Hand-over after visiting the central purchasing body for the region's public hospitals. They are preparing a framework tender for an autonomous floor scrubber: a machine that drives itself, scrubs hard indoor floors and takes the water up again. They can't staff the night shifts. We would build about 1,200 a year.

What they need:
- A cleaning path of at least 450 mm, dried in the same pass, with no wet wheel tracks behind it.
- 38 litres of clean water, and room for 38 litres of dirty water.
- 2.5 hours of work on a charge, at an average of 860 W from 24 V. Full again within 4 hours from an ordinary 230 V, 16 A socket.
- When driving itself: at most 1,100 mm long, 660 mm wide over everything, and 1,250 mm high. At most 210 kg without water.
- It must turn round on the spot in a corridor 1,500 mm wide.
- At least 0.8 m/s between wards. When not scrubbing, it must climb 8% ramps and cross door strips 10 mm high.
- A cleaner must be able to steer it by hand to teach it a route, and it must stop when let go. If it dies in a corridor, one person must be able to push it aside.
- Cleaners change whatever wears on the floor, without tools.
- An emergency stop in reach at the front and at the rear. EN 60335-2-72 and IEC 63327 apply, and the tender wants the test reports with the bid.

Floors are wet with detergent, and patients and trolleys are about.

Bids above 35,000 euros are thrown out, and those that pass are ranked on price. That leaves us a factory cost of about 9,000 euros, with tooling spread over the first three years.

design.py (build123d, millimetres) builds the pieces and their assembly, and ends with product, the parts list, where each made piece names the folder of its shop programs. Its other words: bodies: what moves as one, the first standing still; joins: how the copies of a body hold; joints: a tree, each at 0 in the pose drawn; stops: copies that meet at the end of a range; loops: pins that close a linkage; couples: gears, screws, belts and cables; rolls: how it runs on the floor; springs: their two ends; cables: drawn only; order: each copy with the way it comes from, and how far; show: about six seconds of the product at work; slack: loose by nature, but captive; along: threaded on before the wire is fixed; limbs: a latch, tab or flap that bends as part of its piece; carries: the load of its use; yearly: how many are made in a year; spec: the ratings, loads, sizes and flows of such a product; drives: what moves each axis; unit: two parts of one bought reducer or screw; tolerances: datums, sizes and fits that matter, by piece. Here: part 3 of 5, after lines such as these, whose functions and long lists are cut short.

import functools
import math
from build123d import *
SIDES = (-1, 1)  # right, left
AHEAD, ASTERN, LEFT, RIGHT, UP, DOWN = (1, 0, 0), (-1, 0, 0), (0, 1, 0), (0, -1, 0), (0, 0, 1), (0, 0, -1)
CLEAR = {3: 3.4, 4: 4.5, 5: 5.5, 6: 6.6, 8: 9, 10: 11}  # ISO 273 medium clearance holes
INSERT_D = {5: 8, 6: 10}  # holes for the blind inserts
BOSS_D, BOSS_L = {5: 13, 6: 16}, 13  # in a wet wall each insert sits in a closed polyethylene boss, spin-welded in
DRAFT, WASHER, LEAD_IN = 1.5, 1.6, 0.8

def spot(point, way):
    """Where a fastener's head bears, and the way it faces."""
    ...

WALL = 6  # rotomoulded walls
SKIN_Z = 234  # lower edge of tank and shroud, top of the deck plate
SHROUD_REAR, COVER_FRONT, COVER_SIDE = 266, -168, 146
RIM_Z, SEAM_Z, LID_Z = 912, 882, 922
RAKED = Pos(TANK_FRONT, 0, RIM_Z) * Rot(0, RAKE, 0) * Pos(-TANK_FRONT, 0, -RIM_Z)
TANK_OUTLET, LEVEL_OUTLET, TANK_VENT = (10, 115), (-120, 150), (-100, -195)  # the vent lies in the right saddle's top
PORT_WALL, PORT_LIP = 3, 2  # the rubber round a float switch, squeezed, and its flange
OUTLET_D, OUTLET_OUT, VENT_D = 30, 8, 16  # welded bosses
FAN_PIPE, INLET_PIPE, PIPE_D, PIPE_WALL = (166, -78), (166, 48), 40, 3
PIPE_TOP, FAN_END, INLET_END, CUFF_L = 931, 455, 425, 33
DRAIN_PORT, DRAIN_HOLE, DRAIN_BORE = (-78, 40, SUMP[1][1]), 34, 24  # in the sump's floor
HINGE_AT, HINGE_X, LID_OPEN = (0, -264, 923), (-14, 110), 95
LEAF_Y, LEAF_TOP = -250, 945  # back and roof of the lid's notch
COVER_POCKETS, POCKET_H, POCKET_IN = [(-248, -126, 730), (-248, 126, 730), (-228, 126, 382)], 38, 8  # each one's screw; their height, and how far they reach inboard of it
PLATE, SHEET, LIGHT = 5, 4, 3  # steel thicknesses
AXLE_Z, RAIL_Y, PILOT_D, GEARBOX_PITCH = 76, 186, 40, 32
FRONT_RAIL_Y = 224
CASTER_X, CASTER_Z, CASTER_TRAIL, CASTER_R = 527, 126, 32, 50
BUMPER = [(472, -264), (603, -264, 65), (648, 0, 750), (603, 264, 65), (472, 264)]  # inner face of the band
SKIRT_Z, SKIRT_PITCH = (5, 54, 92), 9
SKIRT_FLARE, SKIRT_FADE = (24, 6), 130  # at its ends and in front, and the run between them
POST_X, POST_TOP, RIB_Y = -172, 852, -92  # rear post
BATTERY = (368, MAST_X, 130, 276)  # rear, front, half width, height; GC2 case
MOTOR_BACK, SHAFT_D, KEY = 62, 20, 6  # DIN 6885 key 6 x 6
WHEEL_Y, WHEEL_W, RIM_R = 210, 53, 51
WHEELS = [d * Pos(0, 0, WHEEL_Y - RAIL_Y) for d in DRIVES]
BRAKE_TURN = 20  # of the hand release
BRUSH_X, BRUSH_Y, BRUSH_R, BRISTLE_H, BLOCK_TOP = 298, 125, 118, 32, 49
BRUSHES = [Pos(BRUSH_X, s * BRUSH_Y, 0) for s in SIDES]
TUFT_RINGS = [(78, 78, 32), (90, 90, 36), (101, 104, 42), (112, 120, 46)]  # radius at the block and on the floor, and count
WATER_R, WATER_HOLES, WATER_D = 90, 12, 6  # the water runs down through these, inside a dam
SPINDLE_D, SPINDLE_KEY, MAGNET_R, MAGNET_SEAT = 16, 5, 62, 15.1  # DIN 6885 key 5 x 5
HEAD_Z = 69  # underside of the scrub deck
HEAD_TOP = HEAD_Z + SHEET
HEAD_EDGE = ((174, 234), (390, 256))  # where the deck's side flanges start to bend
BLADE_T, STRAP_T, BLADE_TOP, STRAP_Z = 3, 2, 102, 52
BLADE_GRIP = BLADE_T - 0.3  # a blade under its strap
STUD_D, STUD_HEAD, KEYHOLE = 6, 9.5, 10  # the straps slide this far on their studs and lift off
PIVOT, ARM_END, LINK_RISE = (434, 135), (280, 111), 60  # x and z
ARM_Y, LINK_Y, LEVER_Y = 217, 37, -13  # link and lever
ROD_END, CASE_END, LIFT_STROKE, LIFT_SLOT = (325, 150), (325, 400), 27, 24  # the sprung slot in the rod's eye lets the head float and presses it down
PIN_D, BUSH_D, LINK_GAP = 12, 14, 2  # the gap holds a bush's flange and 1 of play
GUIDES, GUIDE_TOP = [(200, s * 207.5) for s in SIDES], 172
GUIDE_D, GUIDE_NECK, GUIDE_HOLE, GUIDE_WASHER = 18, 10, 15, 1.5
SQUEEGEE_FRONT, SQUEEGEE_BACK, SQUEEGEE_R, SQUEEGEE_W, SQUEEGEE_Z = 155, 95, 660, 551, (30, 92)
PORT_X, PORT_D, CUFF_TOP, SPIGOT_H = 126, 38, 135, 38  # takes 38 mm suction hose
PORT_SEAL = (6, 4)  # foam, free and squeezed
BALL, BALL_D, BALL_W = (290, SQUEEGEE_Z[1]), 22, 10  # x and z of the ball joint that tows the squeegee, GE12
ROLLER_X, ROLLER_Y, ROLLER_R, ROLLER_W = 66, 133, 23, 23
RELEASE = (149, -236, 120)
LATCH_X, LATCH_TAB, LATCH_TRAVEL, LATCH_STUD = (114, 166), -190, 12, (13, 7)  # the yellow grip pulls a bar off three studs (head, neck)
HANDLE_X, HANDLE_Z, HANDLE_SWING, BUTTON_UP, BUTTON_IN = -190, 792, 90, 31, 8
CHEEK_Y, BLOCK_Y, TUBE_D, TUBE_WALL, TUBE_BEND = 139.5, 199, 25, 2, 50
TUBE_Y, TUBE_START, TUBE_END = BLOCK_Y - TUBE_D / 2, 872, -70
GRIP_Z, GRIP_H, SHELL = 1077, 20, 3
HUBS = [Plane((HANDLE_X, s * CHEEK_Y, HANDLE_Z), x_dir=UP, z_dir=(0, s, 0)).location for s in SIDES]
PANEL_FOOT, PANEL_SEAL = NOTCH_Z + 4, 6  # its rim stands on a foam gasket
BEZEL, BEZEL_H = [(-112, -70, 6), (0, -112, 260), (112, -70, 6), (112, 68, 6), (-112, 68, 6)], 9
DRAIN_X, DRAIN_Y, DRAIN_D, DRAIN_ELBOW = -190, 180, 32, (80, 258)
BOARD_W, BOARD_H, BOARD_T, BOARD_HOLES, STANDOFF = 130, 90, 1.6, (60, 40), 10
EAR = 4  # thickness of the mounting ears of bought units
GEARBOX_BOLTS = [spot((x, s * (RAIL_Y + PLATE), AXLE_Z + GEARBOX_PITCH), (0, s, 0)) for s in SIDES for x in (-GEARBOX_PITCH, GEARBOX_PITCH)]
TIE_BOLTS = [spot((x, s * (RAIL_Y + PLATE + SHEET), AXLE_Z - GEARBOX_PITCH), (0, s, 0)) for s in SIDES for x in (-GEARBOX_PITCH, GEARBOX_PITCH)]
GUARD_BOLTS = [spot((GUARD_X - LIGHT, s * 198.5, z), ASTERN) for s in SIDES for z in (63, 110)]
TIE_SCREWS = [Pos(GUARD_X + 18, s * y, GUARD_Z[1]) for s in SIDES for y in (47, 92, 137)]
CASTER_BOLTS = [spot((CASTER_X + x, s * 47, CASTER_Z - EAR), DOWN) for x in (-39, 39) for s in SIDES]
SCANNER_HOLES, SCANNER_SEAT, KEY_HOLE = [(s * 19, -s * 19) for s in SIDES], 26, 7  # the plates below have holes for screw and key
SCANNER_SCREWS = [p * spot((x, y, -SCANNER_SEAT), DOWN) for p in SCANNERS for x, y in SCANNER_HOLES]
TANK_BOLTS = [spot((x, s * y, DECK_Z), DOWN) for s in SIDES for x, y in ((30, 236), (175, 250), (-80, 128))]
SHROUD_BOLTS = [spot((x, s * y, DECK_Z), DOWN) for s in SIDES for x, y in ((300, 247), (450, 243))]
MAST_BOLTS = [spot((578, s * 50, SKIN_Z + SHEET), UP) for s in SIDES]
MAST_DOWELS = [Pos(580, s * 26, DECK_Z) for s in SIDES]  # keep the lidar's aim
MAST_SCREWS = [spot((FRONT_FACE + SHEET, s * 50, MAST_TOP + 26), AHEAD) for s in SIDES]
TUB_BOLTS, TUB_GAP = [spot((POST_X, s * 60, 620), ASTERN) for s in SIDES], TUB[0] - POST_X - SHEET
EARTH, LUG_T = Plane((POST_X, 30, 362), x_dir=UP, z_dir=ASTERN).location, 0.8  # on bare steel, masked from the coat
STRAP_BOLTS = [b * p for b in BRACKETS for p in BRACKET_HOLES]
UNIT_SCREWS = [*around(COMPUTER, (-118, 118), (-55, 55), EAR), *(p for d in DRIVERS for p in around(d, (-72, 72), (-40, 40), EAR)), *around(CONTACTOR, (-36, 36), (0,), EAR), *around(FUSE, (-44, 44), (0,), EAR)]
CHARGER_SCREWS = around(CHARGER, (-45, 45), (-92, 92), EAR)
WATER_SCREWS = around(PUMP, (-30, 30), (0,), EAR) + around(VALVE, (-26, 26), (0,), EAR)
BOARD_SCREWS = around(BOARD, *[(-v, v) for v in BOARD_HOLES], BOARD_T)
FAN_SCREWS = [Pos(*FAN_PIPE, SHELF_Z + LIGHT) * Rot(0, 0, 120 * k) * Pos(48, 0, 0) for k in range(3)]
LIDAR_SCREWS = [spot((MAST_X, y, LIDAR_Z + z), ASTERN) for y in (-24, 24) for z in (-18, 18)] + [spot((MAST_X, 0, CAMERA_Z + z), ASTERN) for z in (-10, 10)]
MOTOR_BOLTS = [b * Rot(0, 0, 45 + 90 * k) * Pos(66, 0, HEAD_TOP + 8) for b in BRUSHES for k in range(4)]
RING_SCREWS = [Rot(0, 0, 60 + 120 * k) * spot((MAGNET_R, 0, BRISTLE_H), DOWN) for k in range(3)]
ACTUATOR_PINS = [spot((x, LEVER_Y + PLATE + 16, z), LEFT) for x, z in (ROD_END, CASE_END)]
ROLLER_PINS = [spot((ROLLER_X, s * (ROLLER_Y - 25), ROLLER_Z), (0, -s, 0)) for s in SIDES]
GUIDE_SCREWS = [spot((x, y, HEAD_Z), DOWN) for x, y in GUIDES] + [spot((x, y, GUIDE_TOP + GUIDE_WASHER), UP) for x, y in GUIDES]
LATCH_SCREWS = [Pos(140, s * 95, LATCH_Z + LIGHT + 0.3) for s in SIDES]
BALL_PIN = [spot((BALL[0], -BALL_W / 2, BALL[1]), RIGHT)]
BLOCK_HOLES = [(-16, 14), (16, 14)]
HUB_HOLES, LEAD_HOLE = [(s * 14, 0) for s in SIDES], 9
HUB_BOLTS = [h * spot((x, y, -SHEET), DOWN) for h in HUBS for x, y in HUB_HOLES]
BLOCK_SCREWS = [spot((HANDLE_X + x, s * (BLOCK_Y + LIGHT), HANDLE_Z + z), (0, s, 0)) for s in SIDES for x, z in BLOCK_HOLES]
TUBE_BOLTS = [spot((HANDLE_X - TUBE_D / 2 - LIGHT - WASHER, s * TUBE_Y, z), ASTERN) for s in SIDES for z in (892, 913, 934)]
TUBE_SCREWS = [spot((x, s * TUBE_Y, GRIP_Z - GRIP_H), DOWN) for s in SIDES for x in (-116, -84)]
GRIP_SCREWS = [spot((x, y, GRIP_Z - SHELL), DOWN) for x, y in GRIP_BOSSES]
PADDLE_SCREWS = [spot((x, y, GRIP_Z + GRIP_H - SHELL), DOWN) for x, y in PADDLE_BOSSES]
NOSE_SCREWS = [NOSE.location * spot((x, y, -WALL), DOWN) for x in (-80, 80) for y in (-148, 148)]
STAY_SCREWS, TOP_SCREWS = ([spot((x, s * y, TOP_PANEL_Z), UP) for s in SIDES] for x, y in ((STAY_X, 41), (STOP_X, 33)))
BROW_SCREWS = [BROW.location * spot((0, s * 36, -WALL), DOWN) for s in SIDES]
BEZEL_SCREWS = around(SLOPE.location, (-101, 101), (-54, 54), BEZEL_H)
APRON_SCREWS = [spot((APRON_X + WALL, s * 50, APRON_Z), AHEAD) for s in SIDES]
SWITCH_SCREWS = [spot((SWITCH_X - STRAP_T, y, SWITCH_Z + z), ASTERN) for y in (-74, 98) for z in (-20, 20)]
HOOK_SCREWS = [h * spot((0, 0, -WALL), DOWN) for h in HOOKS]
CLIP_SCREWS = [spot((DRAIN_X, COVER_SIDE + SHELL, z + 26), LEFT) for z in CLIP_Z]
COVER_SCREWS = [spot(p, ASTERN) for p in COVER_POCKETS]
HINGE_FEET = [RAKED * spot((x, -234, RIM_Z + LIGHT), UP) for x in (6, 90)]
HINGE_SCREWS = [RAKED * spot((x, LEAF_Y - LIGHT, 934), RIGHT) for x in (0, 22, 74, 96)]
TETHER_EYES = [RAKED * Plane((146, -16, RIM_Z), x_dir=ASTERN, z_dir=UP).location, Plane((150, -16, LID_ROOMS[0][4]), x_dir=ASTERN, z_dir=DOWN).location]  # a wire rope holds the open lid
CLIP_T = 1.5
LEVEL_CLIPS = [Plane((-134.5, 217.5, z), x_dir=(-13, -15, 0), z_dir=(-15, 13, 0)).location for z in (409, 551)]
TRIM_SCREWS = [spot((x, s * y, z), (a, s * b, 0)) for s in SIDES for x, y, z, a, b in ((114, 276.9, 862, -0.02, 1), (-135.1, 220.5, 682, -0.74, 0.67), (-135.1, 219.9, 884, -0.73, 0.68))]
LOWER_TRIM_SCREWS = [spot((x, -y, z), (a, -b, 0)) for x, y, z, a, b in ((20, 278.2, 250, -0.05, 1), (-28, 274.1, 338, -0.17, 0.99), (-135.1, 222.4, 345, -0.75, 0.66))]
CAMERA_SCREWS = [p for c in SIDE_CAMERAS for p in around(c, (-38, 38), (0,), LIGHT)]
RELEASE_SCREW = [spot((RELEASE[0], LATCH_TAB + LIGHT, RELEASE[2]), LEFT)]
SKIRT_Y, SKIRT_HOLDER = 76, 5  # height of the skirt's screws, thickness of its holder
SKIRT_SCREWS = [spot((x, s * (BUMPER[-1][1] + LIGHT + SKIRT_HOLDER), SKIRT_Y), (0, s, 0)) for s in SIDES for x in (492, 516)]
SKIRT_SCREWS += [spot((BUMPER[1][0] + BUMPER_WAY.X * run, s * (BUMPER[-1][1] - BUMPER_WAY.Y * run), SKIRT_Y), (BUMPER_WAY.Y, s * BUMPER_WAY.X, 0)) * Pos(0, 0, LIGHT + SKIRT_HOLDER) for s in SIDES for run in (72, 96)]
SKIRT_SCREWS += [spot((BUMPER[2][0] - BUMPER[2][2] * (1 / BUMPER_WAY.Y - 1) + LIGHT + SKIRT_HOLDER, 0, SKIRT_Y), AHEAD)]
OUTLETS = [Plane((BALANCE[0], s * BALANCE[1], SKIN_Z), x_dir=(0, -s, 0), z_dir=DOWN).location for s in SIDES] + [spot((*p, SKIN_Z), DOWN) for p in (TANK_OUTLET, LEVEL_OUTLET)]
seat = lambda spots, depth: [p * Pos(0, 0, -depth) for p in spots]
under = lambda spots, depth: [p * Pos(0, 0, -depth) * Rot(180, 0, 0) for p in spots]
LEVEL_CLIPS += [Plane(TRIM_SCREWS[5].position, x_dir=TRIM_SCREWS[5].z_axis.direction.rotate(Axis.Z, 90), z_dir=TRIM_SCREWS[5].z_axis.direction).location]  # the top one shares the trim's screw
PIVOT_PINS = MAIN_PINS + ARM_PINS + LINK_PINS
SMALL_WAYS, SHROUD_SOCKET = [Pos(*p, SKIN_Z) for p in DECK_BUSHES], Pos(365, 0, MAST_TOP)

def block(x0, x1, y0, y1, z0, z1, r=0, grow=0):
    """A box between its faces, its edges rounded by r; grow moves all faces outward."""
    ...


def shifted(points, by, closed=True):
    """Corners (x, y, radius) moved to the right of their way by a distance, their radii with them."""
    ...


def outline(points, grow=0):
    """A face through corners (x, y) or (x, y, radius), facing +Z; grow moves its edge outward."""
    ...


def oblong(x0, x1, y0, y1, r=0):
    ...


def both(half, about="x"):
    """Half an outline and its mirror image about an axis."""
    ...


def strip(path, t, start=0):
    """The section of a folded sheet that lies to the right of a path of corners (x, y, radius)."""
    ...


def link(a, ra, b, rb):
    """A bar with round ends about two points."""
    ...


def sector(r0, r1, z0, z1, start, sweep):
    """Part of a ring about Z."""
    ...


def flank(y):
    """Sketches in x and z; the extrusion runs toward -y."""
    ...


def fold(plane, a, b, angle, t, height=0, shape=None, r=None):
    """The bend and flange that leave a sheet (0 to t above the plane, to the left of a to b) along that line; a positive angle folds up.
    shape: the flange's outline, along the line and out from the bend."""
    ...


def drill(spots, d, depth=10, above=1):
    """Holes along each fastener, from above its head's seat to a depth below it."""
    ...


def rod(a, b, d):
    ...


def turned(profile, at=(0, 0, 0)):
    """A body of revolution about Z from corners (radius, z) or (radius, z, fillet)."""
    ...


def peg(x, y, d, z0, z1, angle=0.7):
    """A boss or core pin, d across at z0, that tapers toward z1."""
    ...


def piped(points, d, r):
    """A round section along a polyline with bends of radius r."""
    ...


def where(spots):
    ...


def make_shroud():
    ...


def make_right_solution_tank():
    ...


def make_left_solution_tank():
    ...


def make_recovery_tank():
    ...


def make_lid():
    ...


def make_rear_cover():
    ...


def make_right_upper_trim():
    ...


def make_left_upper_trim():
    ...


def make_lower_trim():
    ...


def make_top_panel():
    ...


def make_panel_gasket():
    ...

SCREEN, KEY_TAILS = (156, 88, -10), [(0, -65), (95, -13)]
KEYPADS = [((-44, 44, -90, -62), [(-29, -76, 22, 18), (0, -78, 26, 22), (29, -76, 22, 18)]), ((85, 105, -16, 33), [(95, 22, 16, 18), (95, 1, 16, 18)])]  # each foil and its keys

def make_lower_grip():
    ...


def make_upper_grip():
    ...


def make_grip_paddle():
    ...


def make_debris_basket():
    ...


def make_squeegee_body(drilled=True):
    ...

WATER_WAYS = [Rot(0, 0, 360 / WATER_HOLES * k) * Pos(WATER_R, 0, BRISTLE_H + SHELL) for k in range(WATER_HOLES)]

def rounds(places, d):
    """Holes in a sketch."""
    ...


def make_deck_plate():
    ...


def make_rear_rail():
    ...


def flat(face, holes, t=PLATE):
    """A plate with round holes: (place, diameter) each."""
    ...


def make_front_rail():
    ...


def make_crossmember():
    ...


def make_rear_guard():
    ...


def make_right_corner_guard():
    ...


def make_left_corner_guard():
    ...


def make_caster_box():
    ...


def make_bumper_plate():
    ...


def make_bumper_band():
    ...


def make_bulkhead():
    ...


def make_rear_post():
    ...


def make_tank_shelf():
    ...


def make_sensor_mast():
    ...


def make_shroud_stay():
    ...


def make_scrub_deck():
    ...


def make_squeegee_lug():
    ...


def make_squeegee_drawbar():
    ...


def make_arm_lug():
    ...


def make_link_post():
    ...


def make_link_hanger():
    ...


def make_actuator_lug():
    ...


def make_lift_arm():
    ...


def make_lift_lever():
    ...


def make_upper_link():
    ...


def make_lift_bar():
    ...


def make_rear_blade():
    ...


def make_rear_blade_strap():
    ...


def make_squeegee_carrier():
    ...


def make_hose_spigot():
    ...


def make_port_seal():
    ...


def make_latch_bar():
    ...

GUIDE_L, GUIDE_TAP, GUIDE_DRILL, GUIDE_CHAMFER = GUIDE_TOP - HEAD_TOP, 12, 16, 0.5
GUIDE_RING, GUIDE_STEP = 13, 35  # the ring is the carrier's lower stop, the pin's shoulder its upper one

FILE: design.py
def make_guide_pin():  # guides a spring, and stands clear in the carrier's hole
    with BuildPart() as pin:
        Cylinder(GUIDE_NECK / 2, GUIDE_STEP, align=(Align.CENTER, Align.CENTER, Align.MIN))
        with Locations((0, 0, GUIDE_STEP)):
            Cylinder(GUIDE_D / 2, GUIDE_L - GUIDE_STEP, align=(Align.CENTER, Align.CENTER, Align.MIN))
        ends = pin.edges().filter_by(GeomType.CIRCLE).sort_by(Axis.Z)
        chamfer([ends[0], ends[-1]], GUIDE_CHAMFER)
        add([turned([(0, z), (3, z), (3, z + s * GUIDE_TAP), (2.5, z + s * GUIDE_TAP), (2.5, z + s * GUIDE_DRILL), (0, z + s * GUIDE_DRILL)]) for z, s in ((0, 1), (GUIDE_L, -1))], mode=Mode.SUBTRACT)
    return pin.part


SPRING = dict(wire=2, outer=23, active_coils=10, free_length=96, fitted_length=GUIDE_TOP - SQUEEGEE_Z[1] - SHEET)  # 30 N each; with its weight the squeegee presses 50 N
LATCH_SPRING = dict(wire=1.1, outer=12, active_coils=14, free_length=66, fitted_length=LATCH_TAB - RELEASE[1] - SHEET)  # 17 N, and 26 with the grip pulled


def coil(sizes):
    with BuildPart() as spring:
        with BuildSketch():
            Circle(sizes["outer"] / 2)
            Circle(sizes["outer"] / 2 - sizes["wire"], mode=Mode.SUBTRACT)
        extrude(amount=sizes["fitted_length"])
    return spring.part


def make_squeegee_spring():
    return coil(SPRING)


def make_latch_spring():
    return coil(LATCH_SPRING)


# ---------------------------------------------------------------- handle
TUBE_PATH = [(HANDLE_X, 0, TUBE_START), (HANDLE_X, 0, GRIP_Z), (TUBE_END, 0, GRIP_Z)]


def make_handle_tube():
    with BuildPart() as tube:
        add(piped(TUBE_PATH, TUBE_D, TUBE_BEND))
        add(piped(TUBE_PATH, TUBE_D - 2 * TUBE_WALL, TUBE_BEND), mode=Mode.SUBTRACT)
        middle = Pos(0, -TUBE_Y, 0)
        add(drill([middle * p for p in TUBE_BOLTS[3:]], CLEAR[6], 34) + drill([middle * p for p in TUBE_SCREWS[2:]], 4, 12), mode=Mode.SUBTRACT)
    return tube.part

def make_pivot_block():
    """Round the handle's axis: x along the robot, y up, the web from z = 0 outward."""
    w, low, top = TUBE_D / 2 - LIGHT, 74, 168
    with BuildPart() as channel:
        with BuildSketch():
            add(outline(both([(w, top), (w, low - 8, 4), (23, 42, 30), (23, -23, 22.9)], "y")))
            add([*rounds([(0, 0)], 14), *rounds([(0, BUTTON_UP)], 31), *rounds(BLOCK_HOLES, CLEAR[5])], mode=Mode.SUBTRACT)  # the button sinks into the large hole
        extrude(amount=LIGHT)
        for a, b in (((w, low), (w, top)), ((-w, top), (-w, low))):
            add(fold(Plane.XY, a, b, -90, LIGHT, 21))
        add([rod((-20, p.position.Z - HANDLE_Z, -TUBE_D / 2), (20, p.position.Z - HANDLE_Z, -TUBE_D / 2), CLEAR[6]) for p in TUBE_BOLTS[:3]], mode=Mode.SUBTRACT)
    return channel.part


def make_controller_board():
    return flat(outline(oblong(-BOARD_W / 2, BOARD_W / 2, -BOARD_H / 2, BOARD_H / 2)), [((x * BOARD_HOLES[0], y * BOARD_HOLES[1]), 3.2) for x in SIDES for y in SIDES], BOARD_T)


# ---------------------------------------------------------------- bought parts
TIGHT = 0.09
STRETCH = 1.2  # rubber sockets are this much smaller than their pipes


def solid(*parts, less=()):
    """One part from plain solids, less others."""
    with BuildPart() as part:
        add(list(parts))
        if less:
            add(list(less), mode=Mode.SUBTRACT)
    return part.part


def disc(d, z0, z1, x=0, y=0):
    return rod((x, y, z0), (x, y, z1), d)


def hexagon(across, z0, z1):
    r = across / math.sqrt(3)
    return Solid.extrude(Pos(0, 0, z0) * outline([(r * math.cos(k * math.pi / 3), r * math.sin(k * math.pi / 3)) for k in range(6)]), (0, 0, z1 - z0))


def slab(x0, x1, y0, y1, z0, z1, r=4):
    return Solid.extrude(Pos(0, 0, z0) * outline(oblong(x0, x1, y0, y1, r)), (0, 0, z1 - z0))


HEADS = {"ISO4017": {6: (10, 4), 8: (13, 5.3), 10: (16, 6.4)}, "ISO7380": {5: (9.5, 2.75), 6: (10.5, 3.3), 8: (14, 4.4)}, "ISO7045": {3: (5.6, 2.4), 4: (8, 3.1), 5: (9.5, 3.7)}, "ISO4762": {3: (5.5, 3), 4: (7, 4), 5: (8.5, 5)}, "TAPPING": {4.8: (9.1, 3.9)}}


@functools.cache
def make_screw(name):
    kind, size = name.split()
    d, length = map(float, size.lstrip("M").split("x"))
    shank = turned([(0, 0), (d / 2, 0), (d / 2, 0.6 - length), (d / 2 - 0.6, -length), (0, -length)])
    across, high = HEADS[kind][d]
    if kind == "ISO4017":
        return solid(shank, hexagon(across, 0, high))
    top = across / 2 * (0.9 if kind == "ISO4762" else 0.55)
    return solid(shank, turned([(0, 0), (across / 2, 0), (across / 2, high * (0.85 if kind == "ISO4762" else 0.4)), (top, high), (0, high)]), less=[hexagon(d * 0.6, high * 0.4, high)])


def make_washer(bore, d, t):
    return solid(disc(d, 0, t), less=[disc(bore, 0, t)])


def make_lock_nut(d):
    across, body, high = {5: (8, 4.7, 6.2), 6: (10, 5.2, 7), 10: (16, 8.4, 11.4)}[d]
    return solid(hexagon(across, 0, body), turned([(0, body), (0.47 * across, body), (0.4 * across, high), (0, high)]), less=[disc(d, 0, high)])


def make_weld_nut():
    return solid(hexagon(14, 0, 6.5), less=[disc(8, 0, 6.5)])


def make_thin_nut(d, across):
    return solid(hexagon(across, 0, 5), less=[disc(d, 0, 5)])


def make_squeegee_stud():  # its collar centres it in the carrier; the latch bar slides under its head
    head, neck = LATCH_STUD
    top = SHEET + LIGHT + 0.2
    return solid(turned([(0, -8), (3, -8), (3, 0), (head / 2, 0), (head / 2, SHEET - 0.5), (neck / 2, SHEET - 0.5), (neck / 2, top), (head / 2, top), (head / 2, top + 1), (head / 2 - 2, top + 3), (0, top + 3)]), less=[hexagon(3, top, top + 3)])


def make_shoulder_screw(shoulder, length):
    head = turned([(0, 0), (STUD_HEAD / 2, 0), (STUD_HEAD / 2, 1.5), (STUD_HEAD / 2 - 1.5, 3), (0, 3)])
    return solid(head, disc(STUD_D, -shoulder, 0), disc(5, -shoulder - length, -shoulder), less=[hexagon(3, 1, 3)])


def make_strap_latch():  # over centre, its nose pushes on the deck's flange and keeps the strap's keyholes on their studs
    flange, back = (Vector(HEAD_EDGE[1]) - Vector(HEAD_EDGE[0])).length, -BLADE_GRIP - SHEET
    lever = Solid.extrude(flank(6) * outline([(203, STRAP_T), (236, STRAP_T, 2), (236, 9, 3), (222, 9, 8), (203, 4.5)]), (0, -12, 0))
    return solid(lever, rod((230, -9, 5.5), (230, 9, 5.5), 3), block(226, 229, -5, 5, back, 3), block(flange + 0.02, 229, -5, 5, back, back + 3))


def make_ball_race():
    return solid(turned([(8.5, -3.5), (BALL_D / 2 - 0.5, -3.5), (BALL_D / 2 + 0.01, -3), (BALL_D / 2 + 0.01, 3), (BALL_D / 2 - 0.5, 3.5), (8.5, 3.5)]).fuse(disc(18, -3.5, 3.5)), less=[Solid.make_sphere(9.03)])


def make_ball():
    return solid(Solid.make_sphere(9).intersect(disc(20, 0.05 - BALL_W / 2, BALL_W / 2 - 0.05)).solid(), less=[disc(PIN_D, -6, 6)])


def make_dome_nut():
    return solid(hexagon(10, 0, 4.8), turned([(0, 0), (4.75, 0), (4.75, 12, 4.7), (0, 12)]), less=[disc(6, 0, 7.2)])


def make_shoulder_bolt(shoulder):
    return solid(hexagon(17, 0, 6), turned([(0, 0), (PIN_D / 2 - 0.03, 0), (PIN_D / 2 - 0.03, 0.4 - shoulder), (PIN_D / 2 - 0.4, -shoulder), (0, -shoulder)]), disc(10, -shoulder - 10, -shoulder))


ROLLER_GROOVE, AXLE_END = (9, 2), 6  # core and width of the groove; how far the axle stands out of its roller


def make_roller_axle():  # stays on the carrier when its roller is changed
    (core, wide), r = ROLLER_GROOVE, PIN_D / 2 - 0.03
    pin = turned([(0, AXLE_END), (r - 1, AXLE_END), (r, AXLE_END - 1), (r, wide), (core / 2, wide), (core / 2, 0), (r, 0), (r, 0.4 - 25), (r - 0.4, -25), (0, -25)])
    return solid(pin, disc(10, -35, -25), less=[hexagon(5, 3, AXLE_END)])


def make_roller_clip():  # pulled off forward by hand
    (core, wide), r = ROLLER_GROOVE, (ROLLER_GROOVE[0] - TIGHT) / 2
    return solid(disc(2 * core, 0.1, wide - 0.1), less=[Solid.extrude(link((0, 0), r, (-12, 0), r), (0, 0, wide))])


def make_bush():
    return solid(peg(0, 0, BUSH_D + 0.05, 0.8 - PLATE, -PLATE, 25), disc(BUSH_D + 0.05, 0.8 - PLATE, 0), disc(20, 0, 1), less=[disc(PIN_D + 0.04, -PLATE, 1)])


def make_dowel():
    return solid(turned([(0, 0), (2.5, 0), (3, 0.5), (3, 9.5), (2.5, 10), (0, 10)]))


def make_weld_boss(d):  # the small one lies under the curve of the wall
    return solid(disc(BOSS_D[d], -BOSS_L, -1.2 if d == 5 else 0), less=[disc(INSERT_D[d], -9.5, 0)])


def make_blind_insert(d):
    return solid(disc(INSERT_D[d] + TIGHT, -9.5, 0), less=[disc(d, -8.5, 0)])


def make_tank_spacer():
    return solid(hexagon(10, 0, TUB_GAP), disc(6, -8, 0), less=[disc(6, TUB_GAP - 12, TUB_GAP)])


def make_cover_spacer(k):
    length = POST_X - COVER_POCKETS[k][0] - WALL
    return solid(hexagon(7, -length, 0), disc(4, -length - 6, -length), less=[disc(4, -10, 0)])


def make_tie_mount():  # for the motors' leads
    return solid(slab(-5, 5, -9, 9, -7, 0, 2), less=[disc(4, -7, 0), block(-6, 6, 3.5, 7.5, -5, -3)])


def make_mains_plug():
    return solid(turned([(0, 0), (6, 0), (8, 16), (15, 24, 4), (15, 46), (0, 46)]), *(disc(4.8, 45, 65, x) for x in (-9.5, 9.5)), less=[disc(8, 0, 36)])


def make_ring_terminal(d):
    return solid(disc(2 * d, 0, LUG_T), block(0, 10, -2, 2, 0, LUG_T), block(7, 16, -2.5, 2.5, 0, 5, 1), less=[disc(d + 0.3, 0, LUG_T)])


def make_key(size, length):
    return solid(block(-size / 2, size / 2, -size / 2, size / 2, 0, length))


def make_spacer():
    return solid(hexagon(5.5, 0, STANDOFF), disc(3, -4, 0), less=[disc(3, 3, STANDOFF)])


def make_magnet(d, t):
    return solid(disc(d, 0, t))


def make_go_sensor():
    return solid(slab(-5, 6, -38, 38, -5, 0, 2))


def make_keypad(k):
    foil, keys = KEYPADS[k]
    return solid(slab(*foil, 0, 0.4, 3), *(slab(x - w / 2, x + w / 2, y - h / 2, y + h / 2, 0, 1, 3) for x, y, w, h in keys))


GEARBOX_T, MOTOR_END, SHAFT_OUT = 27, -150, WHEEL_Y - RAIL_Y
GEARBOX_HOLES = [(x * GEARBOX_PITCH, y * GEARBOX_PITCH) for x in SIDES for y in SIDES]
BACK = (-MOTOR_BACK, 0, 0)


def make_drive_gearbox():
    case = Solid.extrude(outline([(54, -50, 22), (54, 50, 22), (-40, 50, 30), (-104, 34, 30), (-104, -34, 30), (-40, -50, 30)]), (0, 0, -GEARBOX_T))
    room = [disc(76, -19, -7), disc(52, -19, -7, -MOTOR_BACK), disc(11, -GEARBOX_T, -19, -MOTOR_BACK), disc(32, -28, -19), disc(20, -29, -28), disc(26, -7, 3), disc(33, 3, 19), disc(25.2, 19, 23)]
    return solid(case, disc(PILOT_D, 0, 23), disc(38, -32, -GEARBOX_T), less=room + [disc(8, -13, 0, x, y) for x, y in GEARBOX_HOLES])


def make_drive_shaft():
    shaft = turned([(0, -28), (7.45, -28), (7.45, -18), (37, -18), (37, -8), (12.45, -8), (12.45, SHAFT_OUT + 2), (9.99, SHAFT_OUT + 2), (9.99, SHAFT_OUT + 43.5), (9, SHAFT_OUT + 44.5), (4, SHAFT_OUT + 44.5), (4, SHAFT_OUT + 22), (0, SHAFT_OUT + 22)])
    return solid(shaft, less=[block(6.5, 11, -KEY / 2, KEY / 2, SHAFT_OUT + 8, SHAFT_OUT + 40)])


def make_drive_motor():
    can = [(5.5, -GEARBOX_T), (42.5, -GEARBOX_T), (42.5, -120), (40, -120), (40, -127), (38, -128), (38, -131), (40, -132), (40, MOTOR_END), (5.5, MOTOR_END), (5.5, -146), (13, -146), (13, -138), (31, -138), (31, -36), (5.5, -36)]
    return solid(turned(can, BACK))


def make_drive_rotor():
    return solid(turned([(0, -8), (24.5, -8), (24.5, -18), (4.95, -18), (4.95, -44), (30, -44), (30, -118), (14, -118), (14, -134), (4.95, -134), (4.95, -172), (0, -172)], BACK))


def make_drive_brake():
    return solid(turned([(5.5, MOTOR_END), (38, MOTOR_END), (38, -158), (41, -158), (41, -159), (5.5, -159)], BACK), Pos(BACK) * sector(37, 41, -158, MOTOR_END, -6, 12))


def make_brake_lever():  # turned to its other stop, it cams the brake off and stays there, so that the robot can be pushed
    return solid(Pos(BACK) * sector(38.1, 41, -157.9, MOTOR_END - 0.1, 6, 348 - BRAKE_TURN), Pos(BACK) * block(-72, -39, -1.5, 1.5, -157.9, MOTOR_END - 0.1))


def make_drive_encoder():
    return solid(turned([(5.5, -159), (28, -159), (28, -178, 2), (0, -178), (0, -173), (5.5, -173)], BACK))


MOTOR_TOP = 186
MOTOR_EARS = where(BRUSHES[0].inverse() * p for p in MOTOR_BOLTS[:4])


def make_brush_motor():
    case = turned([(8.1, HEAD_Z - 2), (20, HEAD_Z - 2), (20, HEAD_TOP), (56, HEAD_TOP), (56, 112), (52, 114), (52, 172), (56, 173), (56, MOTOR_TOP, 4), (0, MOTOR_TOP), (0, 179.1), (5, 179.1), (5, 174), (41, 174), (41, 114), (5, 114), (5, 108), (46, 108), (46, 93), (17.5, 93), (17.5, HEAD_Z + 1), (8.1, HEAD_Z + 1)])
    return solid(case, *(Rot(0, 0, 45 + 90 * k) * slab(48, 74, -9, 9, HEAD_TOP, HEAD_TOP + 8, 7) for k in range(4)), less=[disc(CLEAR[6], HEAD_TOP, HEAD_TOP + 8, x, y) for x, y in MOTOR_EARS])


def make_brush_shaft():
    shaft = turned([(4, 36.5), (7.2, 36.5), (7.99, 37.3), (7.99, 64), (7.95, 64), (7.95, 94), (44, 94), (44, 106), (5.1, 106), (5.1, 99.8), (0, 99.8), (0, 56), (4, 56)])
    return solid(shaft, disc(20, 64, 66), less=[block(5, 9, -SPINDLE_KEY / 2, SPINDLE_KEY / 2, 40, 60)])


def make_brush_rotor():
    return solid(turned([(0, 100), (4.95, 100), (4.95, 120), (40, 120), (40, 166), (4.95, 166), (4.95, 179), (0, 179)]))


def make_bristles():  # stapled tufts, drawn on one backing
    root, tufts = BRISTLE_H - 1, []
    for top, foot, count in TUFT_RINGS:
        tuft = Solid.extrude(Face(Wire.make_circle(4.5, Plane((foot, 0, 0)))), (top - foot, 0, root))
        tufts += [Rot(0, 0, 360 * k / count) * tuft for k in range(count) if top != WATER_R or k * WATER_HOLES % count]
    return solid(turned([(72, root - 0.5), (BRUSH_R - 0.5, root - 0.5), (BRUSH_R - 0.5, BRISTLE_H), (72, BRISTLE_H)]), *tufts, less=drill(WATER_WAYS, WATER_D + 2))


def make_skirt():
    low, root, top = SKIRT_Z
    holder = Solid.extrude(Pos(0, 0, root - 6) * strip(BUMPER, SKIRT_HOLDER, LIGHT), (0, 0, top - root + 6))
    with BuildLine() as way:
        FilletPolyline(*(p[:2] for p in shifted(BUMPER, LIGHT + SKIRT_HOLDER / 2, False)), radius=[p[2] + LIGHT + SKIRT_HOLDER / 2 for p in BUMPER[1:-1]])
    line, tufts = way.wire(), []
    count = round(line.length / SKIRT_PITCH)
    for k in range(count):
        here = Plane(line @ ((k + 0.5) / count), x_dir=(line % ((k + 0.5) / count)).cross(Vector(UP)), z_dir=UP)
        flare = SKIRT_FLARE[0] + (SKIRT_FLARE[1] - SKIRT_FLARE[0]) * min(1, min(k, count - 1 - k) * SKIRT_PITCH / SKIRT_FADE)
        tuft = Plane.XZ * outline([(-1.5, root - 4), (1.5, root - 4), (flare + 2, low + 2), (flare - 4, low)])
        tufts.append(here * Solid.extrude(Pos(0, -3.8, 0) * tuft, (0, 7.6, 0)))
    return solid(holder, *tufts, less=drill(SKIRT_SCREWS, CLEAR[6]))


def make_caster_plate():
    plate = slab(CASTER_X - 52, CASTER_X + 52, -60, 60, CASTER_Z - EAR, CASTER_Z, 10)
    return solid(plate, disc(70, 114, CASTER_Z - EAR, CASTER_X), disc(16, 106, 114, CASTER_X), less=drill(CASTER_BOLTS, CLEAR[10]))


def make_caster_fork():
    axle = CASTER_X - CASTER_TRAIL
    leg = outline([(CASTER_X + 22, 108), (CASTER_X - 24, 108), (axle - 16, CASTER_R - 12, 10), (axle + 10, CASTER_R - 16, 10)])
    legs = [Solid.extrude(flank(s * 21) * leg, (0, s * 4, 0)) for s in SIDES]
    return solid(disc(70, 105, 113.8, CASTER_X), *legs, rod((axle, -30, CASTER_R), (axle, 30, CASTER_R), 12), less=[disc(16.1, 105.8, 114, CASTER_X)])


def make_caster_wheel():
    return solid(turned([(6.05, -20.8), (14, -20.8), (14, -12), (36, -12), (38, -19), (CASTER_R, -19, 5), (CASTER_R, 19, 5), (38, 19), (36, 12), (14, 12), (14, 20.8), (6.05, 20.8)]))


def make_roller():
    return solid(turned([(6.03, 0), (ROLLER_R, 0, 2), (ROLLER_R, ROLLER_W, 2), (11, ROLLER_W), (11, ROLLER_W + 1.6), (6.03, ROLLER_W + 1.6)]))


SLIDER_D, CASE_FOOT = 18, 236
DOWN_SPRING = dict(wire=1.4, outer=12, fitted_length=LIFT_SLOT + 14)  # 3 N/mm: 18 mm of the slot raise the brushes' load from 15 to 19 kg


def eye(at):
    return rod((at[0], -7, at[1]), (at[0], 7, at[1]), 24)


def make_actuator_case():
    x, z = CASE_END
    parts = [disc(34, CASE_FOOT, z - 22, x), slab(x - 20, x + 20, -18, 58, z - 52, z - 22, 16), disc(38, 270, z - 50, x, 38), block(x - 10, x + 10, -7, 7, z - 23, z), eye(CASE_END)]
    return solid(*parts, less=[disc(20.2, CASE_FOOT, 300 + LIFT_STROKE, x), *drill(ACTUATOR_PINS[1:], PIN_D + 0.04, 20)])


def make_actuator_rod():
    x, z = ROD_END
    top = z + SLIDER_D / 2 + DOWN_SPRING["fitted_length"]
    long_eye = lambda d, roof: [rod((x, -7, z), (x, 7, z), d), block(x - d / 2, x + d / 2, -7, 7, z, roof)]
    return solid(disc(20, top + 2, 300, x), *long_eye(28, top + 6), less=long_eye(SLIDER_D + 0.04, top))


def make_rod_slider():
    return solid(disc(SLIDER_D, -7.9, 7.9), *(disc(SLIDER_D + 6, s * 7.05, s * 7.9) for s in SIDES), less=[disc(PIN_D + 0.04, -8, 8)])


def unit(w, h, deep, screws, place, fins=0):
    """A cased unit on a mounting flange, with its plug and cooling fins."""
    holes = where(place.inverse() * p for p in screws)
    reach = [max(size / 2, max(abs(p[i]) for p in holes) + 7) for i, size in enumerate((w, h))]
    ribs = [block(x - 1.5, x + 1.5, 6 - h / 2, h / 2 - 6, deep - 1, deep + 10) for x in (w * ((k + 1) / (fins + 1) - 0.5) for k in range(fins))]
    return solid(slab(-reach[0], reach[0], -reach[1], reach[1], 0, EAR), slab(-w / 2, w / 2, -h / 2, h / 2, 0, deep), block(-14, 14, -h / 2 - 12, 0, 10, 26), *ribs, less=[disc(CLEAR[4], 0, EAR, x, y) for x, y in holes])


def make_battery():
    x0, x1, y, high = BATTERY
    charge_plug = rod((x0 + 1, -26, 368), (x0 - 14, -26, 368), 20)
    return solid(block(x0, x1, -y, y, SKIN_Z, SKIN_Z + high, 8), charge_plug, *(disc(18, SKIN_Z + high - 1, SKIN_Z + high + 14, x0 + 60, s * 60) for s in SIDES))


FAN_HOLES = [(x - FAN_PIPE[0], y - FAN_PIPE[1]) for x, y in where(FAN_SCREWS)]


def make_fan():
    case = [(16, 0), (66, 0), (66, -48, 6), (44, -50), (44, -112, 6), (0, -112), (0, -106), (36, -106), (36, -44), (62, -44), (62, -12), (16, -12)]
    outlet = rod((-45, 0, -28), (-84, 0, -28), 24).cut(block(-84, -82, -1.5, 1.5, -41, -15))  # with a finger guard
    return solid(turned(case), rod((-62, 0, -28), (-84, 0, -28), 30), less=[outlet, *(disc(4, -10.5, 0, x, y) for x, y in FAN_HOLES)])


def make_impeller():
    wheel = turned([(0, -34), (58, -34), (58, -38), (5, -38), (5, -52), (35, -52), (35, -98), (5, -98), (5, -105.8), (0, -105.8)])
    return solid(wheel, *(Rot(0, 0, 45 * k) * block(18, 56, 6, 8, -35, -14) for k in range(8)))


def make_scanner():
    return solid(slab(-25, 25, -25, 25, -41, 0, 6), turned([(0, -40), (23, -40), (20, -76, 3), (0, -76)]), less=[hole for x, y in SCANNER_HOLES for hole in (disc(CLEAR[3], -SCANNER_SEAT, 0, x, y), disc(6.2, -41, -SCANNER_SEAT, x, y))])


def make_lidar():
    return solid(slab(-33, 33, -33, 33, 0, 43, 8), turned([(0, 42), (36, 42), (36, 68, 2), (31, 68), (31, 94, 25.9), (0, 94)]), less=[disc(4, 0, 9, x, y) for x in (-24, 24) for y in (-18, 18)])


def make_front_camera():
    return solid(slab(-12, 12, -18, 18, 0, 44, 11), disc(15, 43, 46, 0, -8), disc(9, 43, 45, 0, 9), less=[disc(4, 0, 9, 0, y) for y in (-10, 10)])


def make_upper_camera():
    return solid(slab(-12, 12, -45, 45, 0, 11, 5), disc(14, 10, 12, 0, -28), less=[disc(4, 0, 9, 0, y) for y in (-36, 36)])


def make_side_camera():
    return solid(slab(-44, 44, -8, 8, 0, LIGHT), slab(-31, 31, -8, 8, 0, 8), less=[disc(CLEAR[5], 0, LIGHT, x) for x in (-38, 38)])


def make_display():
    return solid(slab(-83, 83, SCREEN[2] - 48, SCREEN[2] + 47, -8, BEZEL_H - SHELL, 4))


def panel_part(*head):
    """What stands on a panel, with its M22 neck and contacts behind."""
    return solid(disc(22, -12, 0), disc(20, -27, -11), *head)


def make_stop_button():
    return panel_part(turned([(0, 0), (21, 0), (21, 3), (16, 4), (16, 20), (19.5, 21), (19.5, 33, 4), (0, 34)]))


def make_beacon():
    return panel_part(turned([(0, 0), (49, 0), (49, 10), (46, 12), (43, 80, 9), (0, 82)]))


def make_key_switch():
    return panel_part(turned([(0, 0), (15, 0), (13, 8), (0, 8)]), rod((0, -1.5, 20), (0, 1.5, 20), 26))


def make_service_socket():
    return panel_part(slab(-12, 12, -20, 20, 0, 9))


def make_shroud_socket():  # with its plug
    return panel_part(turned([(0, 0), (14, 0), (14, 3), (12, 3), (12, 22), (7, 30), (0, 30)]))


def grommet(hole, t, bore, lip):
    """A rubber ring in a wall t thick: its flange in front, its bead behind."""
    r = hole / 2 + 0.1
    return solid(turned([(bore / 2, lip), (r + 2.9, lip), (r + 2.9, 0), (r, 0), (r, -t - 0.2), (r + 0.6, -t - 0.8), (r - 0.5, -t - 2.5), (bore / 2, -t - 2.5)]))


def make_cable_grommet(hole, t):
    return grommet(hole, t, hole - 6, 2)


def make_lead_bush():
    return solid(disc(LEAD_HOLE + TIGHT, 0.2 - SHEET, 0), disc(LEAD_HOLE + 2, 0, 1), less=[disc(6, -SHEET, 1)])


def make_port_grommet(d):  # its wall is squeezed from 3.7 to 3
    return grommet(d + 2 * PORT_WALL, WALL, d - STRETCH, PORT_LIP)


def port(d, out):
    """A fitting that is pushed through a tank's grommet: its plug, collar and barb."""
    return [disc(d, -10, PORT_LIP), disc(d + 6, PORT_LIP, PORT_LIP + 3), disc(d - 4, 0, out)]


def make_outlet_boss():  # flush with the tank's floor
    return solid(disc(OUTLET_D, -WALL, OUTLET_OUT), disc(OUTLET_D + 4, 0, 3), less=[disc(20, -WALL, OUTLET_OUT)])


def nipple():
    """The thread and hexagon of a fitting that is screwed into a boss."""
    return [disc(20, -4, OUTLET_OUT), hexagon(24, OUTLET_OUT, OUTLET_OUT + 5)]


ELBOW = [(0, 0, -4), (0, 0, 26), (36, 0, 26)]


def make_balance_elbow():
    return solid(*nipple(), piped(ELBOW, 19, 11), less=[piped(ELBOW, 15, 11)])


def make_tank_vent():  # its float shuts it when the tank is full
    return solid(disc(VENT_D, -30, -0.3), less=[disc(6, -30, 0)])


OUTLET_MOUTH = (OUTLETS[2].inverse() * Pos(TANK_OUTLET[0] - 23, TANK_OUTLET[1], SKIN_Z - 28)).position


def make_strainer():
    return solid(*nipple(), disc(18, 0, 22), turned([(0, 20), (22, 20), (22, 34), (19, 35), (18, 74, 8), (0, 74)]), less=[disc(12, -10, 66), rod((0, 0, 28), OUTLET_MOUTH, 6)])


def make_level_tap():  # its barb takes 12 x 9 tube
    return solid(*nipple(), disc(9.6, 0, 30), less=[disc(6.5, -4, 30)])


def make_drain_barb():  # flush with the sump's floor
    return solid(disc(DRAIN_HOLE, -WALL, 0), disc(DRAIN_HOLE + 8, 0, 3), disc(DRAIN_BORE + 6, 0, 28), less=[disc(DRAIN_BORE, -WALL, 28)])


def make_cord_gland():
    return solid(disc(16, -15, 0), hexagon(20, 0, 5), turned([(0, 4), (9, 4), (9, 12, 3), (0, 12)]), less=[disc(8, -15, 12)])


def make_cuff(d):
    return make_washer(d - STRETCH, PORT_D + 9, CUFF_L)


def make_hose_clamp():
    r = (PORT_D + 9) / 2
    return solid(disc(2 * r + 1, 0, 9), block(-r - 7, 1 - r, -3, 14, 0, 9), less=[disc(2 * r - 0.6, 0, 9)])


def make_level_clip():
    ring = lambda d: rod((15, -6, 7.5), (15, 6, 7.5), d)
    return solid(block(-6, 15, -6, 6, 0, CLIP_T), ring(14.6), less=[ring(12), disc(CLEAR[5], 0, CLIP_T)])


def make_float_switch():
    return solid(*port(20, 14), disc(16, -70, -9))


def make_feed_barb():
    return solid(disc(10, -10, 0), hexagon(14, 0, 4), disc(6, 4, 22), less=[disc(4, -10, 22)])


def make_inlet_elbow():
    way = [(0, 0, -10), (0, 0, 19), (-104, 0, 19), (-104, 0, -30)]
    return solid(piped(way, 46, 24), less=[piped(way, 36, 24), disc(PIPE_D - STRETCH, -10, 0)])


def make_screen_collar():
    return solid(disc(48, -10, 0), less=[disc(PIPE_D - STRETCH, -10, 0)])


def make_fan_screen():
    bore = 24
    cage = turned([(bore, -10), (30, -10), (30, -6), (27, -6), (25, 36, 14), (0, 36), (0, 35), (24, 35, 13), (26, 0), (bore, 0)])
    return solid(cage, less=[Rot(0, 0, 45 * k) * block(20, 30, -7, 7, 3, 22) for k in range(8)])  # its mesh is left out


def make_drain_hose():
    y, z = DRAIN_ELBOW
    r, start, cuff = DRAIN_D / 2, 340, 668
    ribs = [p for k in range(start, cuff, 8) for p in ((r - 2, k), (r, k + 2), (r, k + 6))]
    straight = turned([(r - 4, start), *ribs, (r - 2, cuff), (21, cuff), (21, 738), (23, 738), (23, 756, 3), (0, 756), (0, 750), (r - 4, 750)], (DRAIN_X, DRAIN_Y, 0))
    way = [(DRAIN_X, DRAIN_Y, start), (DRAIN_X, DRAIN_Y, z + 16), (DRAIN_X, y, z - 14), (DRAIN_X, y, 350), (*DRAIN_PORT[:2], 350), (*DRAIN_PORT[:2], DRAIN_PORT[2] - 29)]
    strap = rod((DRAIN_X - 7, DRAIN_Y + 34, 712), (DRAIN_X + 7, DRAIN_Y + 34, 712), 84).cut(rod((DRAIN_X - 7, DRAIN_Y + 34, 712), (DRAIN_X + 7, DRAIN_Y + 34, 712), 80), disc(40, 600, 800, DRAIN_X, DRAIN_Y))
    end = [Pos(DRAIN_PORT) * part for part in (disc(38, -32, -4), disc(39, -20, -11), block(-26, -17, -3, 14, -20, -11))]  # cuff and clamp, drawn in one with the hose
    with BuildLine() as bend:
        FilletPolyline(*way, radius=38)
    rings = [rod(*(bend.wire().position_at(run + k, PositionMode.LENGTH) for k in (0, 4)), DRAIN_D) for run in range(4, 190, 8)]
    return solid(straight, strap, *end, piped(way, DRAIN_D - 3, 38), *rings, less=[piped(way, DRAIN_BORE, 38), Pos(DRAIN_PORT) * disc(DRAIN_BORE + 6 - STRETCH, -29, 0)])


def make_hose_clip():
    gap = DRAIN_Y - COVER_SIDE
    ring = [disc(DRAIN_D + 6, -15, 15), block(-9, 9, -gap, -gap + SHELL, -15, 34), block(-4, 4, -gap, -16, -15, 15)]
    return solid(*ring, less=[disc(DRAIN_D, -15, 15), block(-20, 20, 9, 30, -15, 15), rod((0, -gap, 26), (0, -gap + SHELL, 26), CLEAR[4])])


def knuckle(x0, x1, d=11):
    return rod((x0, *HINGE_AT[1:]), (x1, *HINGE_AT[1:]), d)


def make_hinge_base():
    (x0, x1), (_, y, z) = HINGE_X, HINGE_AT
    leaf_open = block(x0, x1, LEAF_Y - LIGHT, y + 40, z - 10, z + 60).rotate(Axis(HINGE_AT, AHEAD), LID_OPEN)
    ends = [part for a, b in ((x0, x0 + 8), (x1 - 8, x1)) for part in (knuckle(a, b), block(a, b, y - 4, y + 4, RIM_Z, z))]
    stop = block(x0 + 44, x1 - 44, y - 10, y - 7, RIM_Z, z + 14).cut(leaf_open)
    return solid(block(x0, x1, y - 10, -224, RIM_Z, RIM_Z + LIGHT), block(x0, x1, y - 10, y - 7, RIM_Z, z + 3), *ends, knuckle(x0, x1, 5), stop, less=drill([RAKED.inverse() * p for p in HINGE_FEET], CLEAR[5]))


def make_hinge_leaf():
    (x0, x1), (_, y, z) = HINGE_X, HINGE_AT
    leaf = [block(x0, x1, LEAF_Y - LIGHT, LEAF_Y, z, LEAF_TOP - 5), block(x0 + 8.2, x1 - 8.2, y, LEAF_Y, z, z + LIGHT), knuckle(x0 + 8.2, x1 - 8.2)]
    return solid(*leaf, less=[knuckle(x0, x1, 5.1), *drill([RAKED.inverse() * p for p in HINGE_SCREWS], CLEAR[5])])


DRUM, SPIGOT_D, DOG, STOP_LUG = (15.2, BLOCK_Y - CHEEK_Y), 20.6, (31, 38), 40
LEAD_WAY = TUBE_Y - CHEEK_Y + 6.3  # the paddle's lead passes beside the tube bolts
BUTTON_SPRING = dict(wire=0.8, outer=12, fitted_length=22.5)


def make_hub_stator():  # its lug is the handle's stop at both ends; the lock's dog drops into the collar's notches
    parts = [disc(44, 0, 15), disc(19.9, 15, 46), disc(36, *DOG), sector(13, 19, 15, 25, 180 - STOP_LUG / 2, STOP_LUG)]
    notches = [Rot(0, 0, a) * block(12, 20, -4.1, 4.1, *DOG) for a in (0, HANDLE_SWING)]
    return solid(*parts, less=[disc(8, 0, 46), *notches, *(disc(8, 0, 14, x, y) for x, y in HUB_HOLES)])


def make_lock_plunger():
    return solid(disc(8, DOG[0], DRUM[1] + 11, BUTTON_UP), block(12.2, BUTTON_UP, -4, 4, *DOG))


def hub_drum(side):
    """The right one holds the lock, the left one the lead's way."""
    slot = sector(12.9, 19.1, 15, 25.5, 180 - STOP_LUG / 2 - HANDLE_SWING * (side < 0), STOP_LUG + HANDLE_SWING)
    arm = lambda x0, x1, d: rod((x0, 0, TUBE_Y - CHEEK_Y), (x1, 0, TUBE_Y - CHEEK_Y), d)
    shoulder = TUBE_START - HANDLE_Z  # the spigot above it fills the tube under the bolts
    bolts = drill([HUBS[side > 0].inverse() * p for p in TUBE_BOLTS], CLEAR[6], 34)
    button = DRUM[1] + 4
    lock = [block(9, BUTTON_UP + 4.1, -4.1, 4.1, DOG[0] - BUTTON_IN - 0.5, DOG[1]), *(disc(d, z, button, BUTTON_UP) for d, z in ((8.1, DOG[0]), (12.4, button + 1 - BUTTON_SPRING["fitted_length"]), (31, button - BUTTON_IN)))]
    way = [piped([(0, 0, 42), (0, 0, LEAD_WAY), (shoulder + 75, 0, LEAD_WAY)], 4.5, 9)]
    room = [disc(20, 15, 46.2), disc(36.4, DOG[0] - 0.2, DOG[1] + 0.2), slot, *(lock if side < 0 else way)]
    body = [disc(44, *DRUM), slab(-4, 48, -22, 22, *DRUM), arm(40, shoulder, 24), arm(shoulder, shoulder + 74, SPIGOT_D), disc(8, DRUM[1], DRUM[1] + 11)]
    return solid(*body, less=[*bolts, *room, *(disc(5, DRUM[1] - 11, DRUM[1], x, y) for y, x in BLOCK_HOLES)])

SCREWS = {  # machine screws that have no lock nut are bought with a locking patch
    "Gearbox bolt with thread lock": ("ISO4017 M8x16", GEARBOX_BOLTS),
    "Crossmember bolt": ("ISO4017 M8x20", TIE_BOLTS),
    "Guard bolt": ("ISO4017 M8x16", GUARD_BOLTS),
    "Caster bolt": ("ISO4017 M10x25", seat(CASTER_BOLTS, -2)),
    "Scanner screw": ("ISO4762 M3x30", SCANNER_SCREWS),
    "Tank bolt": ("ISO4017 M6x14", seat(TANK_BOLTS, -WASHER)),
    "Shroud bolt": ("ISO4017 M6x12", SHROUD_BOLTS),
    "Mast bolt": ("ISO4762 M5x10", MAST_BOLTS),
    "Mast screw": ("ISO4762 M4x8", MAST_SCREWS),
    "Battery bolt": ("ISO4762 M5x8", STRAP_BOLTS),
    "Recovery tank bolt": ("ISO4017 M6x12", TUB_BOLTS),
    "Earth screw": ("ISO7045 M4x6", seat([EARTH], -LUG_T)),
    "Unit screw": ("ISO7045 M4x8", UNIT_SCREWS),
    "Charger screw": ("ISO7045 M4x8", CHARGER_SCREWS),
    "Pump screw": ("ISO7045 M4x8", WATER_SCREWS),
    "Board screw": ("ISO7045 M3x6", BOARD_SCREWS),
    "Fan screw": ("ISO7045 M4x12", FAN_SCREWS),
    "Lidar screw": ("ISO4762 M4x12", LIDAR_SCREWS),
    "Motor bolt": ("ISO4017 M6x20", MOTOR_BOLTS),
    "Ring screw": ("ISO7045 M3x20", [b * p for b in BRUSHES for p in RING_SCREWS]),
    "Guide screw with thread lock": ("ISO4017 M6x12", GUIDE_SCREWS),
    "Release screw": ("TAPPING 4.8x65", RELEASE_SCREW),
    "Hub bolt": ("ISO4017 M8x16", HUB_BOLTS),
    "Block screw": ("ISO7045 M5x10", BLOCK_SCREWS),
    "Tube bolt": ("ISO4017 M6x40", TUBE_BOLTS),
    "Tube screw": ("TAPPING 4.8x16", TUBE_SCREWS),
    "Grip screw": ("TAPPING 4.8x16", GRIP_SCREWS),
    "Paddle screw": ("TAPPING 4.8x16", PADDLE_SCREWS),
    "Sensor panel screw": ("TAPPING 4.8x16", NOSE_SCREWS),
    "Top panel screw": ("ISO7380 M5x40", TOP_SCREWS),
    "Stay screw": ("ISO7380 M5x45", STAY_SCREWS),
    "Tether screw": ("ISO7380 M5x8", seat(TETHER_EYES, -LUG_T)),
    "Upper camera screw": ("ISO4762 M4x14", BROW_SCREWS),
    "Bezel screw": ("ISO7380 M5x16", BEZEL_SCREWS),
    "Apron screw": ("TAPPING 4.8x16", APRON_SCREWS),
    "Switch plate screw": ("ISO7380 M5x8", SWITCH_SCREWS),
    "Hook screw": ("ISO7045 M5x16", HOOK_SCREWS),
    "Clip screw": ("ISO7045 M4x14", CLIP_SCREWS),
    "Cover screw": ("ISO7045 M4x14", COVER_SCREWS),
    "Tie screw": ("ISO7045 M4x10", TIE_SCREWS),
    "Hinge screw": ("ISO7380 M5x10", HINGE_FEET + HINGE_SCREWS),
    "Trim screw": ("ISO7380 M5x10", TRIM_SCREWS[:5] + seat(LEVEL_CLIPS[2:], -CLIP_T) + LOWER_TRIM_SCREWS),
    "Level clip screw": ("ISO7380 M5x8", seat(LEVEL_CLIPS[:2], -CLIP_T)),
    "Side camera screw": ("ISO7380 M5x16", CAMERA_SCREWS),
    "Skirt screw": ("ISO7380 M6x16", SKIRT_SCREWS),
    "Wheel screw with thread lock": ("ISO7380 M8x20", seat(WHEELS, -47)),
    "Brush hub screw with thread lock": ("ISO7380 M8x16", under(BRUSHES, -34)),
}
NUTS = {"Guard nut": under(GUARD_BOLTS, LIGHT + SHEET), "Caster nut": under(CASTER_BOLTS, EAR + PLATE), "Motor nut": under(MOTOR_BOLTS, 8 + SHEET), "Skirt nut": under(SKIRT_SCREWS, SKIRT_HOLDER + LIGHT)}


def copies(piece, places):
    return [place * piece for place in places]


def screws(name):
    return copies(make_screw(SCREWS[name][0]), SCREWS[name][1])


if __name__ == "__main__":
    assembly = Compound(children=[
        Location() * make_deck_plate(),  # Deck plate-1
        Location() * make_crossmember(),  # Crossmember-1
        Location() * make_rear_guard(),  # Rear guard-1
        Location() * make_right_corner_guard(),  # Right corner guard-1
        Location() * make_left_corner_guard(),  # Left corner guard-1
        Location() * make_caster_box(),  # Caster box-1
        Location() * make_bumper_plate(),  # Bumper plate-1
        Location() * make_bumper_band(),  # Bumper band-1
        Location() * make_skirt(),  # Skirt-1
        Location() * make_bulkhead(),  # Bulkhead-1
        Location() * make_rear_post(),  # Rear post-1
        Location() * make_tank_shelf(),  # Tank shelf-1
        Location() * make_sensor_mast(),  # Sensor mast-1
        Location() * make_caster_plate(),  # Caster plate-1
        Location() * make_caster_fork(),  # Caster fork-1
        Location() * make_actuator_case(),  # Actuator case-1
        Location() * make_actuator_rod(),  # Actuator rod-1
        Location() * make_scrub_deck(),  # Scrub deck-1
        Location() * make_squeegee_carrier(),  # Squeegee carrier-1
        Location() * make_squeegee_body(),  # Squeegee body-1
        Location() * make_rear_blade(),  # Rear blade-1
        Location() * make_rear_blade_strap(),  # Rear blade strap-1
        Location() * make_battery(),  # Battery-1
        Location() * make_right_solution_tank(),  # Right solution tank-1
        Location() * make_left_solution_tank(),  # Left solution tank-1
        Location() * make_recovery_tank(),  # Recovery tank-1
        Location() * make_debris_basket(),  # Debris basket-1
        Location() * make_lid(),  # Lid-1
        Location() * make_shroud(),  # Shroud-1
        Location() * make_top_panel(),  # Top panel-1
        Location() * make_rear_cover(),  # Rear cover-1
        Location() * make_drain_hose(),  # Drain hose-1
        Location() * make_right_upper_trim(),  # Right upper trim-1
        Location() * make_left_upper_trim(),  # Left upper trim-1
        Location() * make_lower_trim(),  # Lower trim-1
        Location() * make_lower_grip(),  # Lower grip-1
        Location() * make_upper_grip(),  # Upper grip-1
        Location() * make_grip_paddle(),  # Grip paddle-1
        *copies(make_rear_rail(), [flank(y).location for y in (-RAIL_Y, RAIL_Y + PLATE)]),  # Rear rail
        *copies(make_front_rail(), [flank(y).location for y in (-FRONT_RAIL_Y, FRONT_RAIL_Y + PLATE)]),  # Front rail
        flank(LINK_Y + 2 * PLATE + LINK_GAP).location * make_link_hanger(),  # Link hanger-1
        flank(LINK_Y + 2 * PLATE + LINK_GAP).location * make_link_post(),  # Link post-1
        flank(LEVER_Y + PLATE).location * make_actuator_lug(),  # Actuator lug-1
        flank(BALL_W / 2 + PLATE).location * make_squeegee_lug(),  # Squeegee lug-1
        flank(PLATE / 2).location * make_squeegee_drawbar(),  # Squeegee drawbar-1
        spot((BALL[0], 0, BALL[1]), LEFT) * make_ball_race(),  # Ball race-1
        spot((BALL[0], 0, BALL[1]), LEFT) * make_ball(),  # Ball-1
        BALL_PIN[0] * make_shoulder_bolt(BALL_W),  # Ball bolt-1
        Pos(PORT_X, 0, SQUEEGEE_Z[1]) * make_hose_spigot(),  # Hose spigot-1
        Pos(PORT_X, 0, SQUEEGEE_Z[1] - PORT_SEAL[0]) * make_port_seal(),  # Port seal-1
        Location() * make_latch_bar(),  # Latch bar-1
        *copies(make_shoulder_screw(LIGHT + 0.3, 6), LATCH_SCREWS),  # Latch screw
        spot((RELEASE[0], LATCH_TAB, RELEASE[2]), RIGHT) * make_latch_spring(),  # Latch spring-1
        spot(RELEASE, LEFT) * make_washer(5.3, 8, LATCH_TAB - RELEASE[1]),  # Release spacer-1
        Location() * make_shroud_stay(),  # Shroud stay-1
        *copies(make_dowel(), MAST_DOWELS),  # Mast dowel
        Pos(0, 0, PANEL_FOOT - PANEL_SEAL) * make_panel_gasket(),  # Panel gasket-1
        SHROUD_SOCKET * make_shroud_socket(),  # Shroud socket-1
        Pos(ROD_END[0], 0, ROD_END[1] + SLIDER_D / 2) * coil(DOWN_SPRING),  # Pressure spring-1
        flank(LEVER_Y + PLATE).location * make_lift_lever(),  # Lift lever-1
        Pos(0, 0, LINK_RISE) * flank(LINK_Y + PLATE).location * make_upper_link(),  # Upper link-1
        *copies(make_lift_arm(), [flank(y).location for y in (-ARM_Y, ARM_Y + PLATE)]),  # Lift arm
        *copies(make_arm_lug(), [flank(y).location for y in (PLATE + LINK_GAP - ARM_Y, ARM_Y - LINK_GAP)]),  # Arm lug
        spot((ROD_END[0], 0, ROD_END[1]), LEFT) * make_rod_slider(),  # Rod slider-1
        spot((PIVOT[0], 0, PIVOT[1]), LEFT) * make_lift_bar(),  # Lift bar-1
        *copies(make_shoulder_bolt(8), PIVOT_PINS),  # Pivot bolt
        *copies(make_bush(), under(PIVOT_PINS, 6)),  # Pivot bush
        *copies(make_shoulder_bolt(16), ACTUATOR_PINS),  # Actuator bolt
        *copies(make_roller_axle(), ROLLER_PINS),  # Roller axle
        *copies(make_roller_clip(), [Plane(p.position, x_dir=AHEAD, z_dir=p.z_axis.direction).location for p in ROLLER_PINS]),  # Roller clip
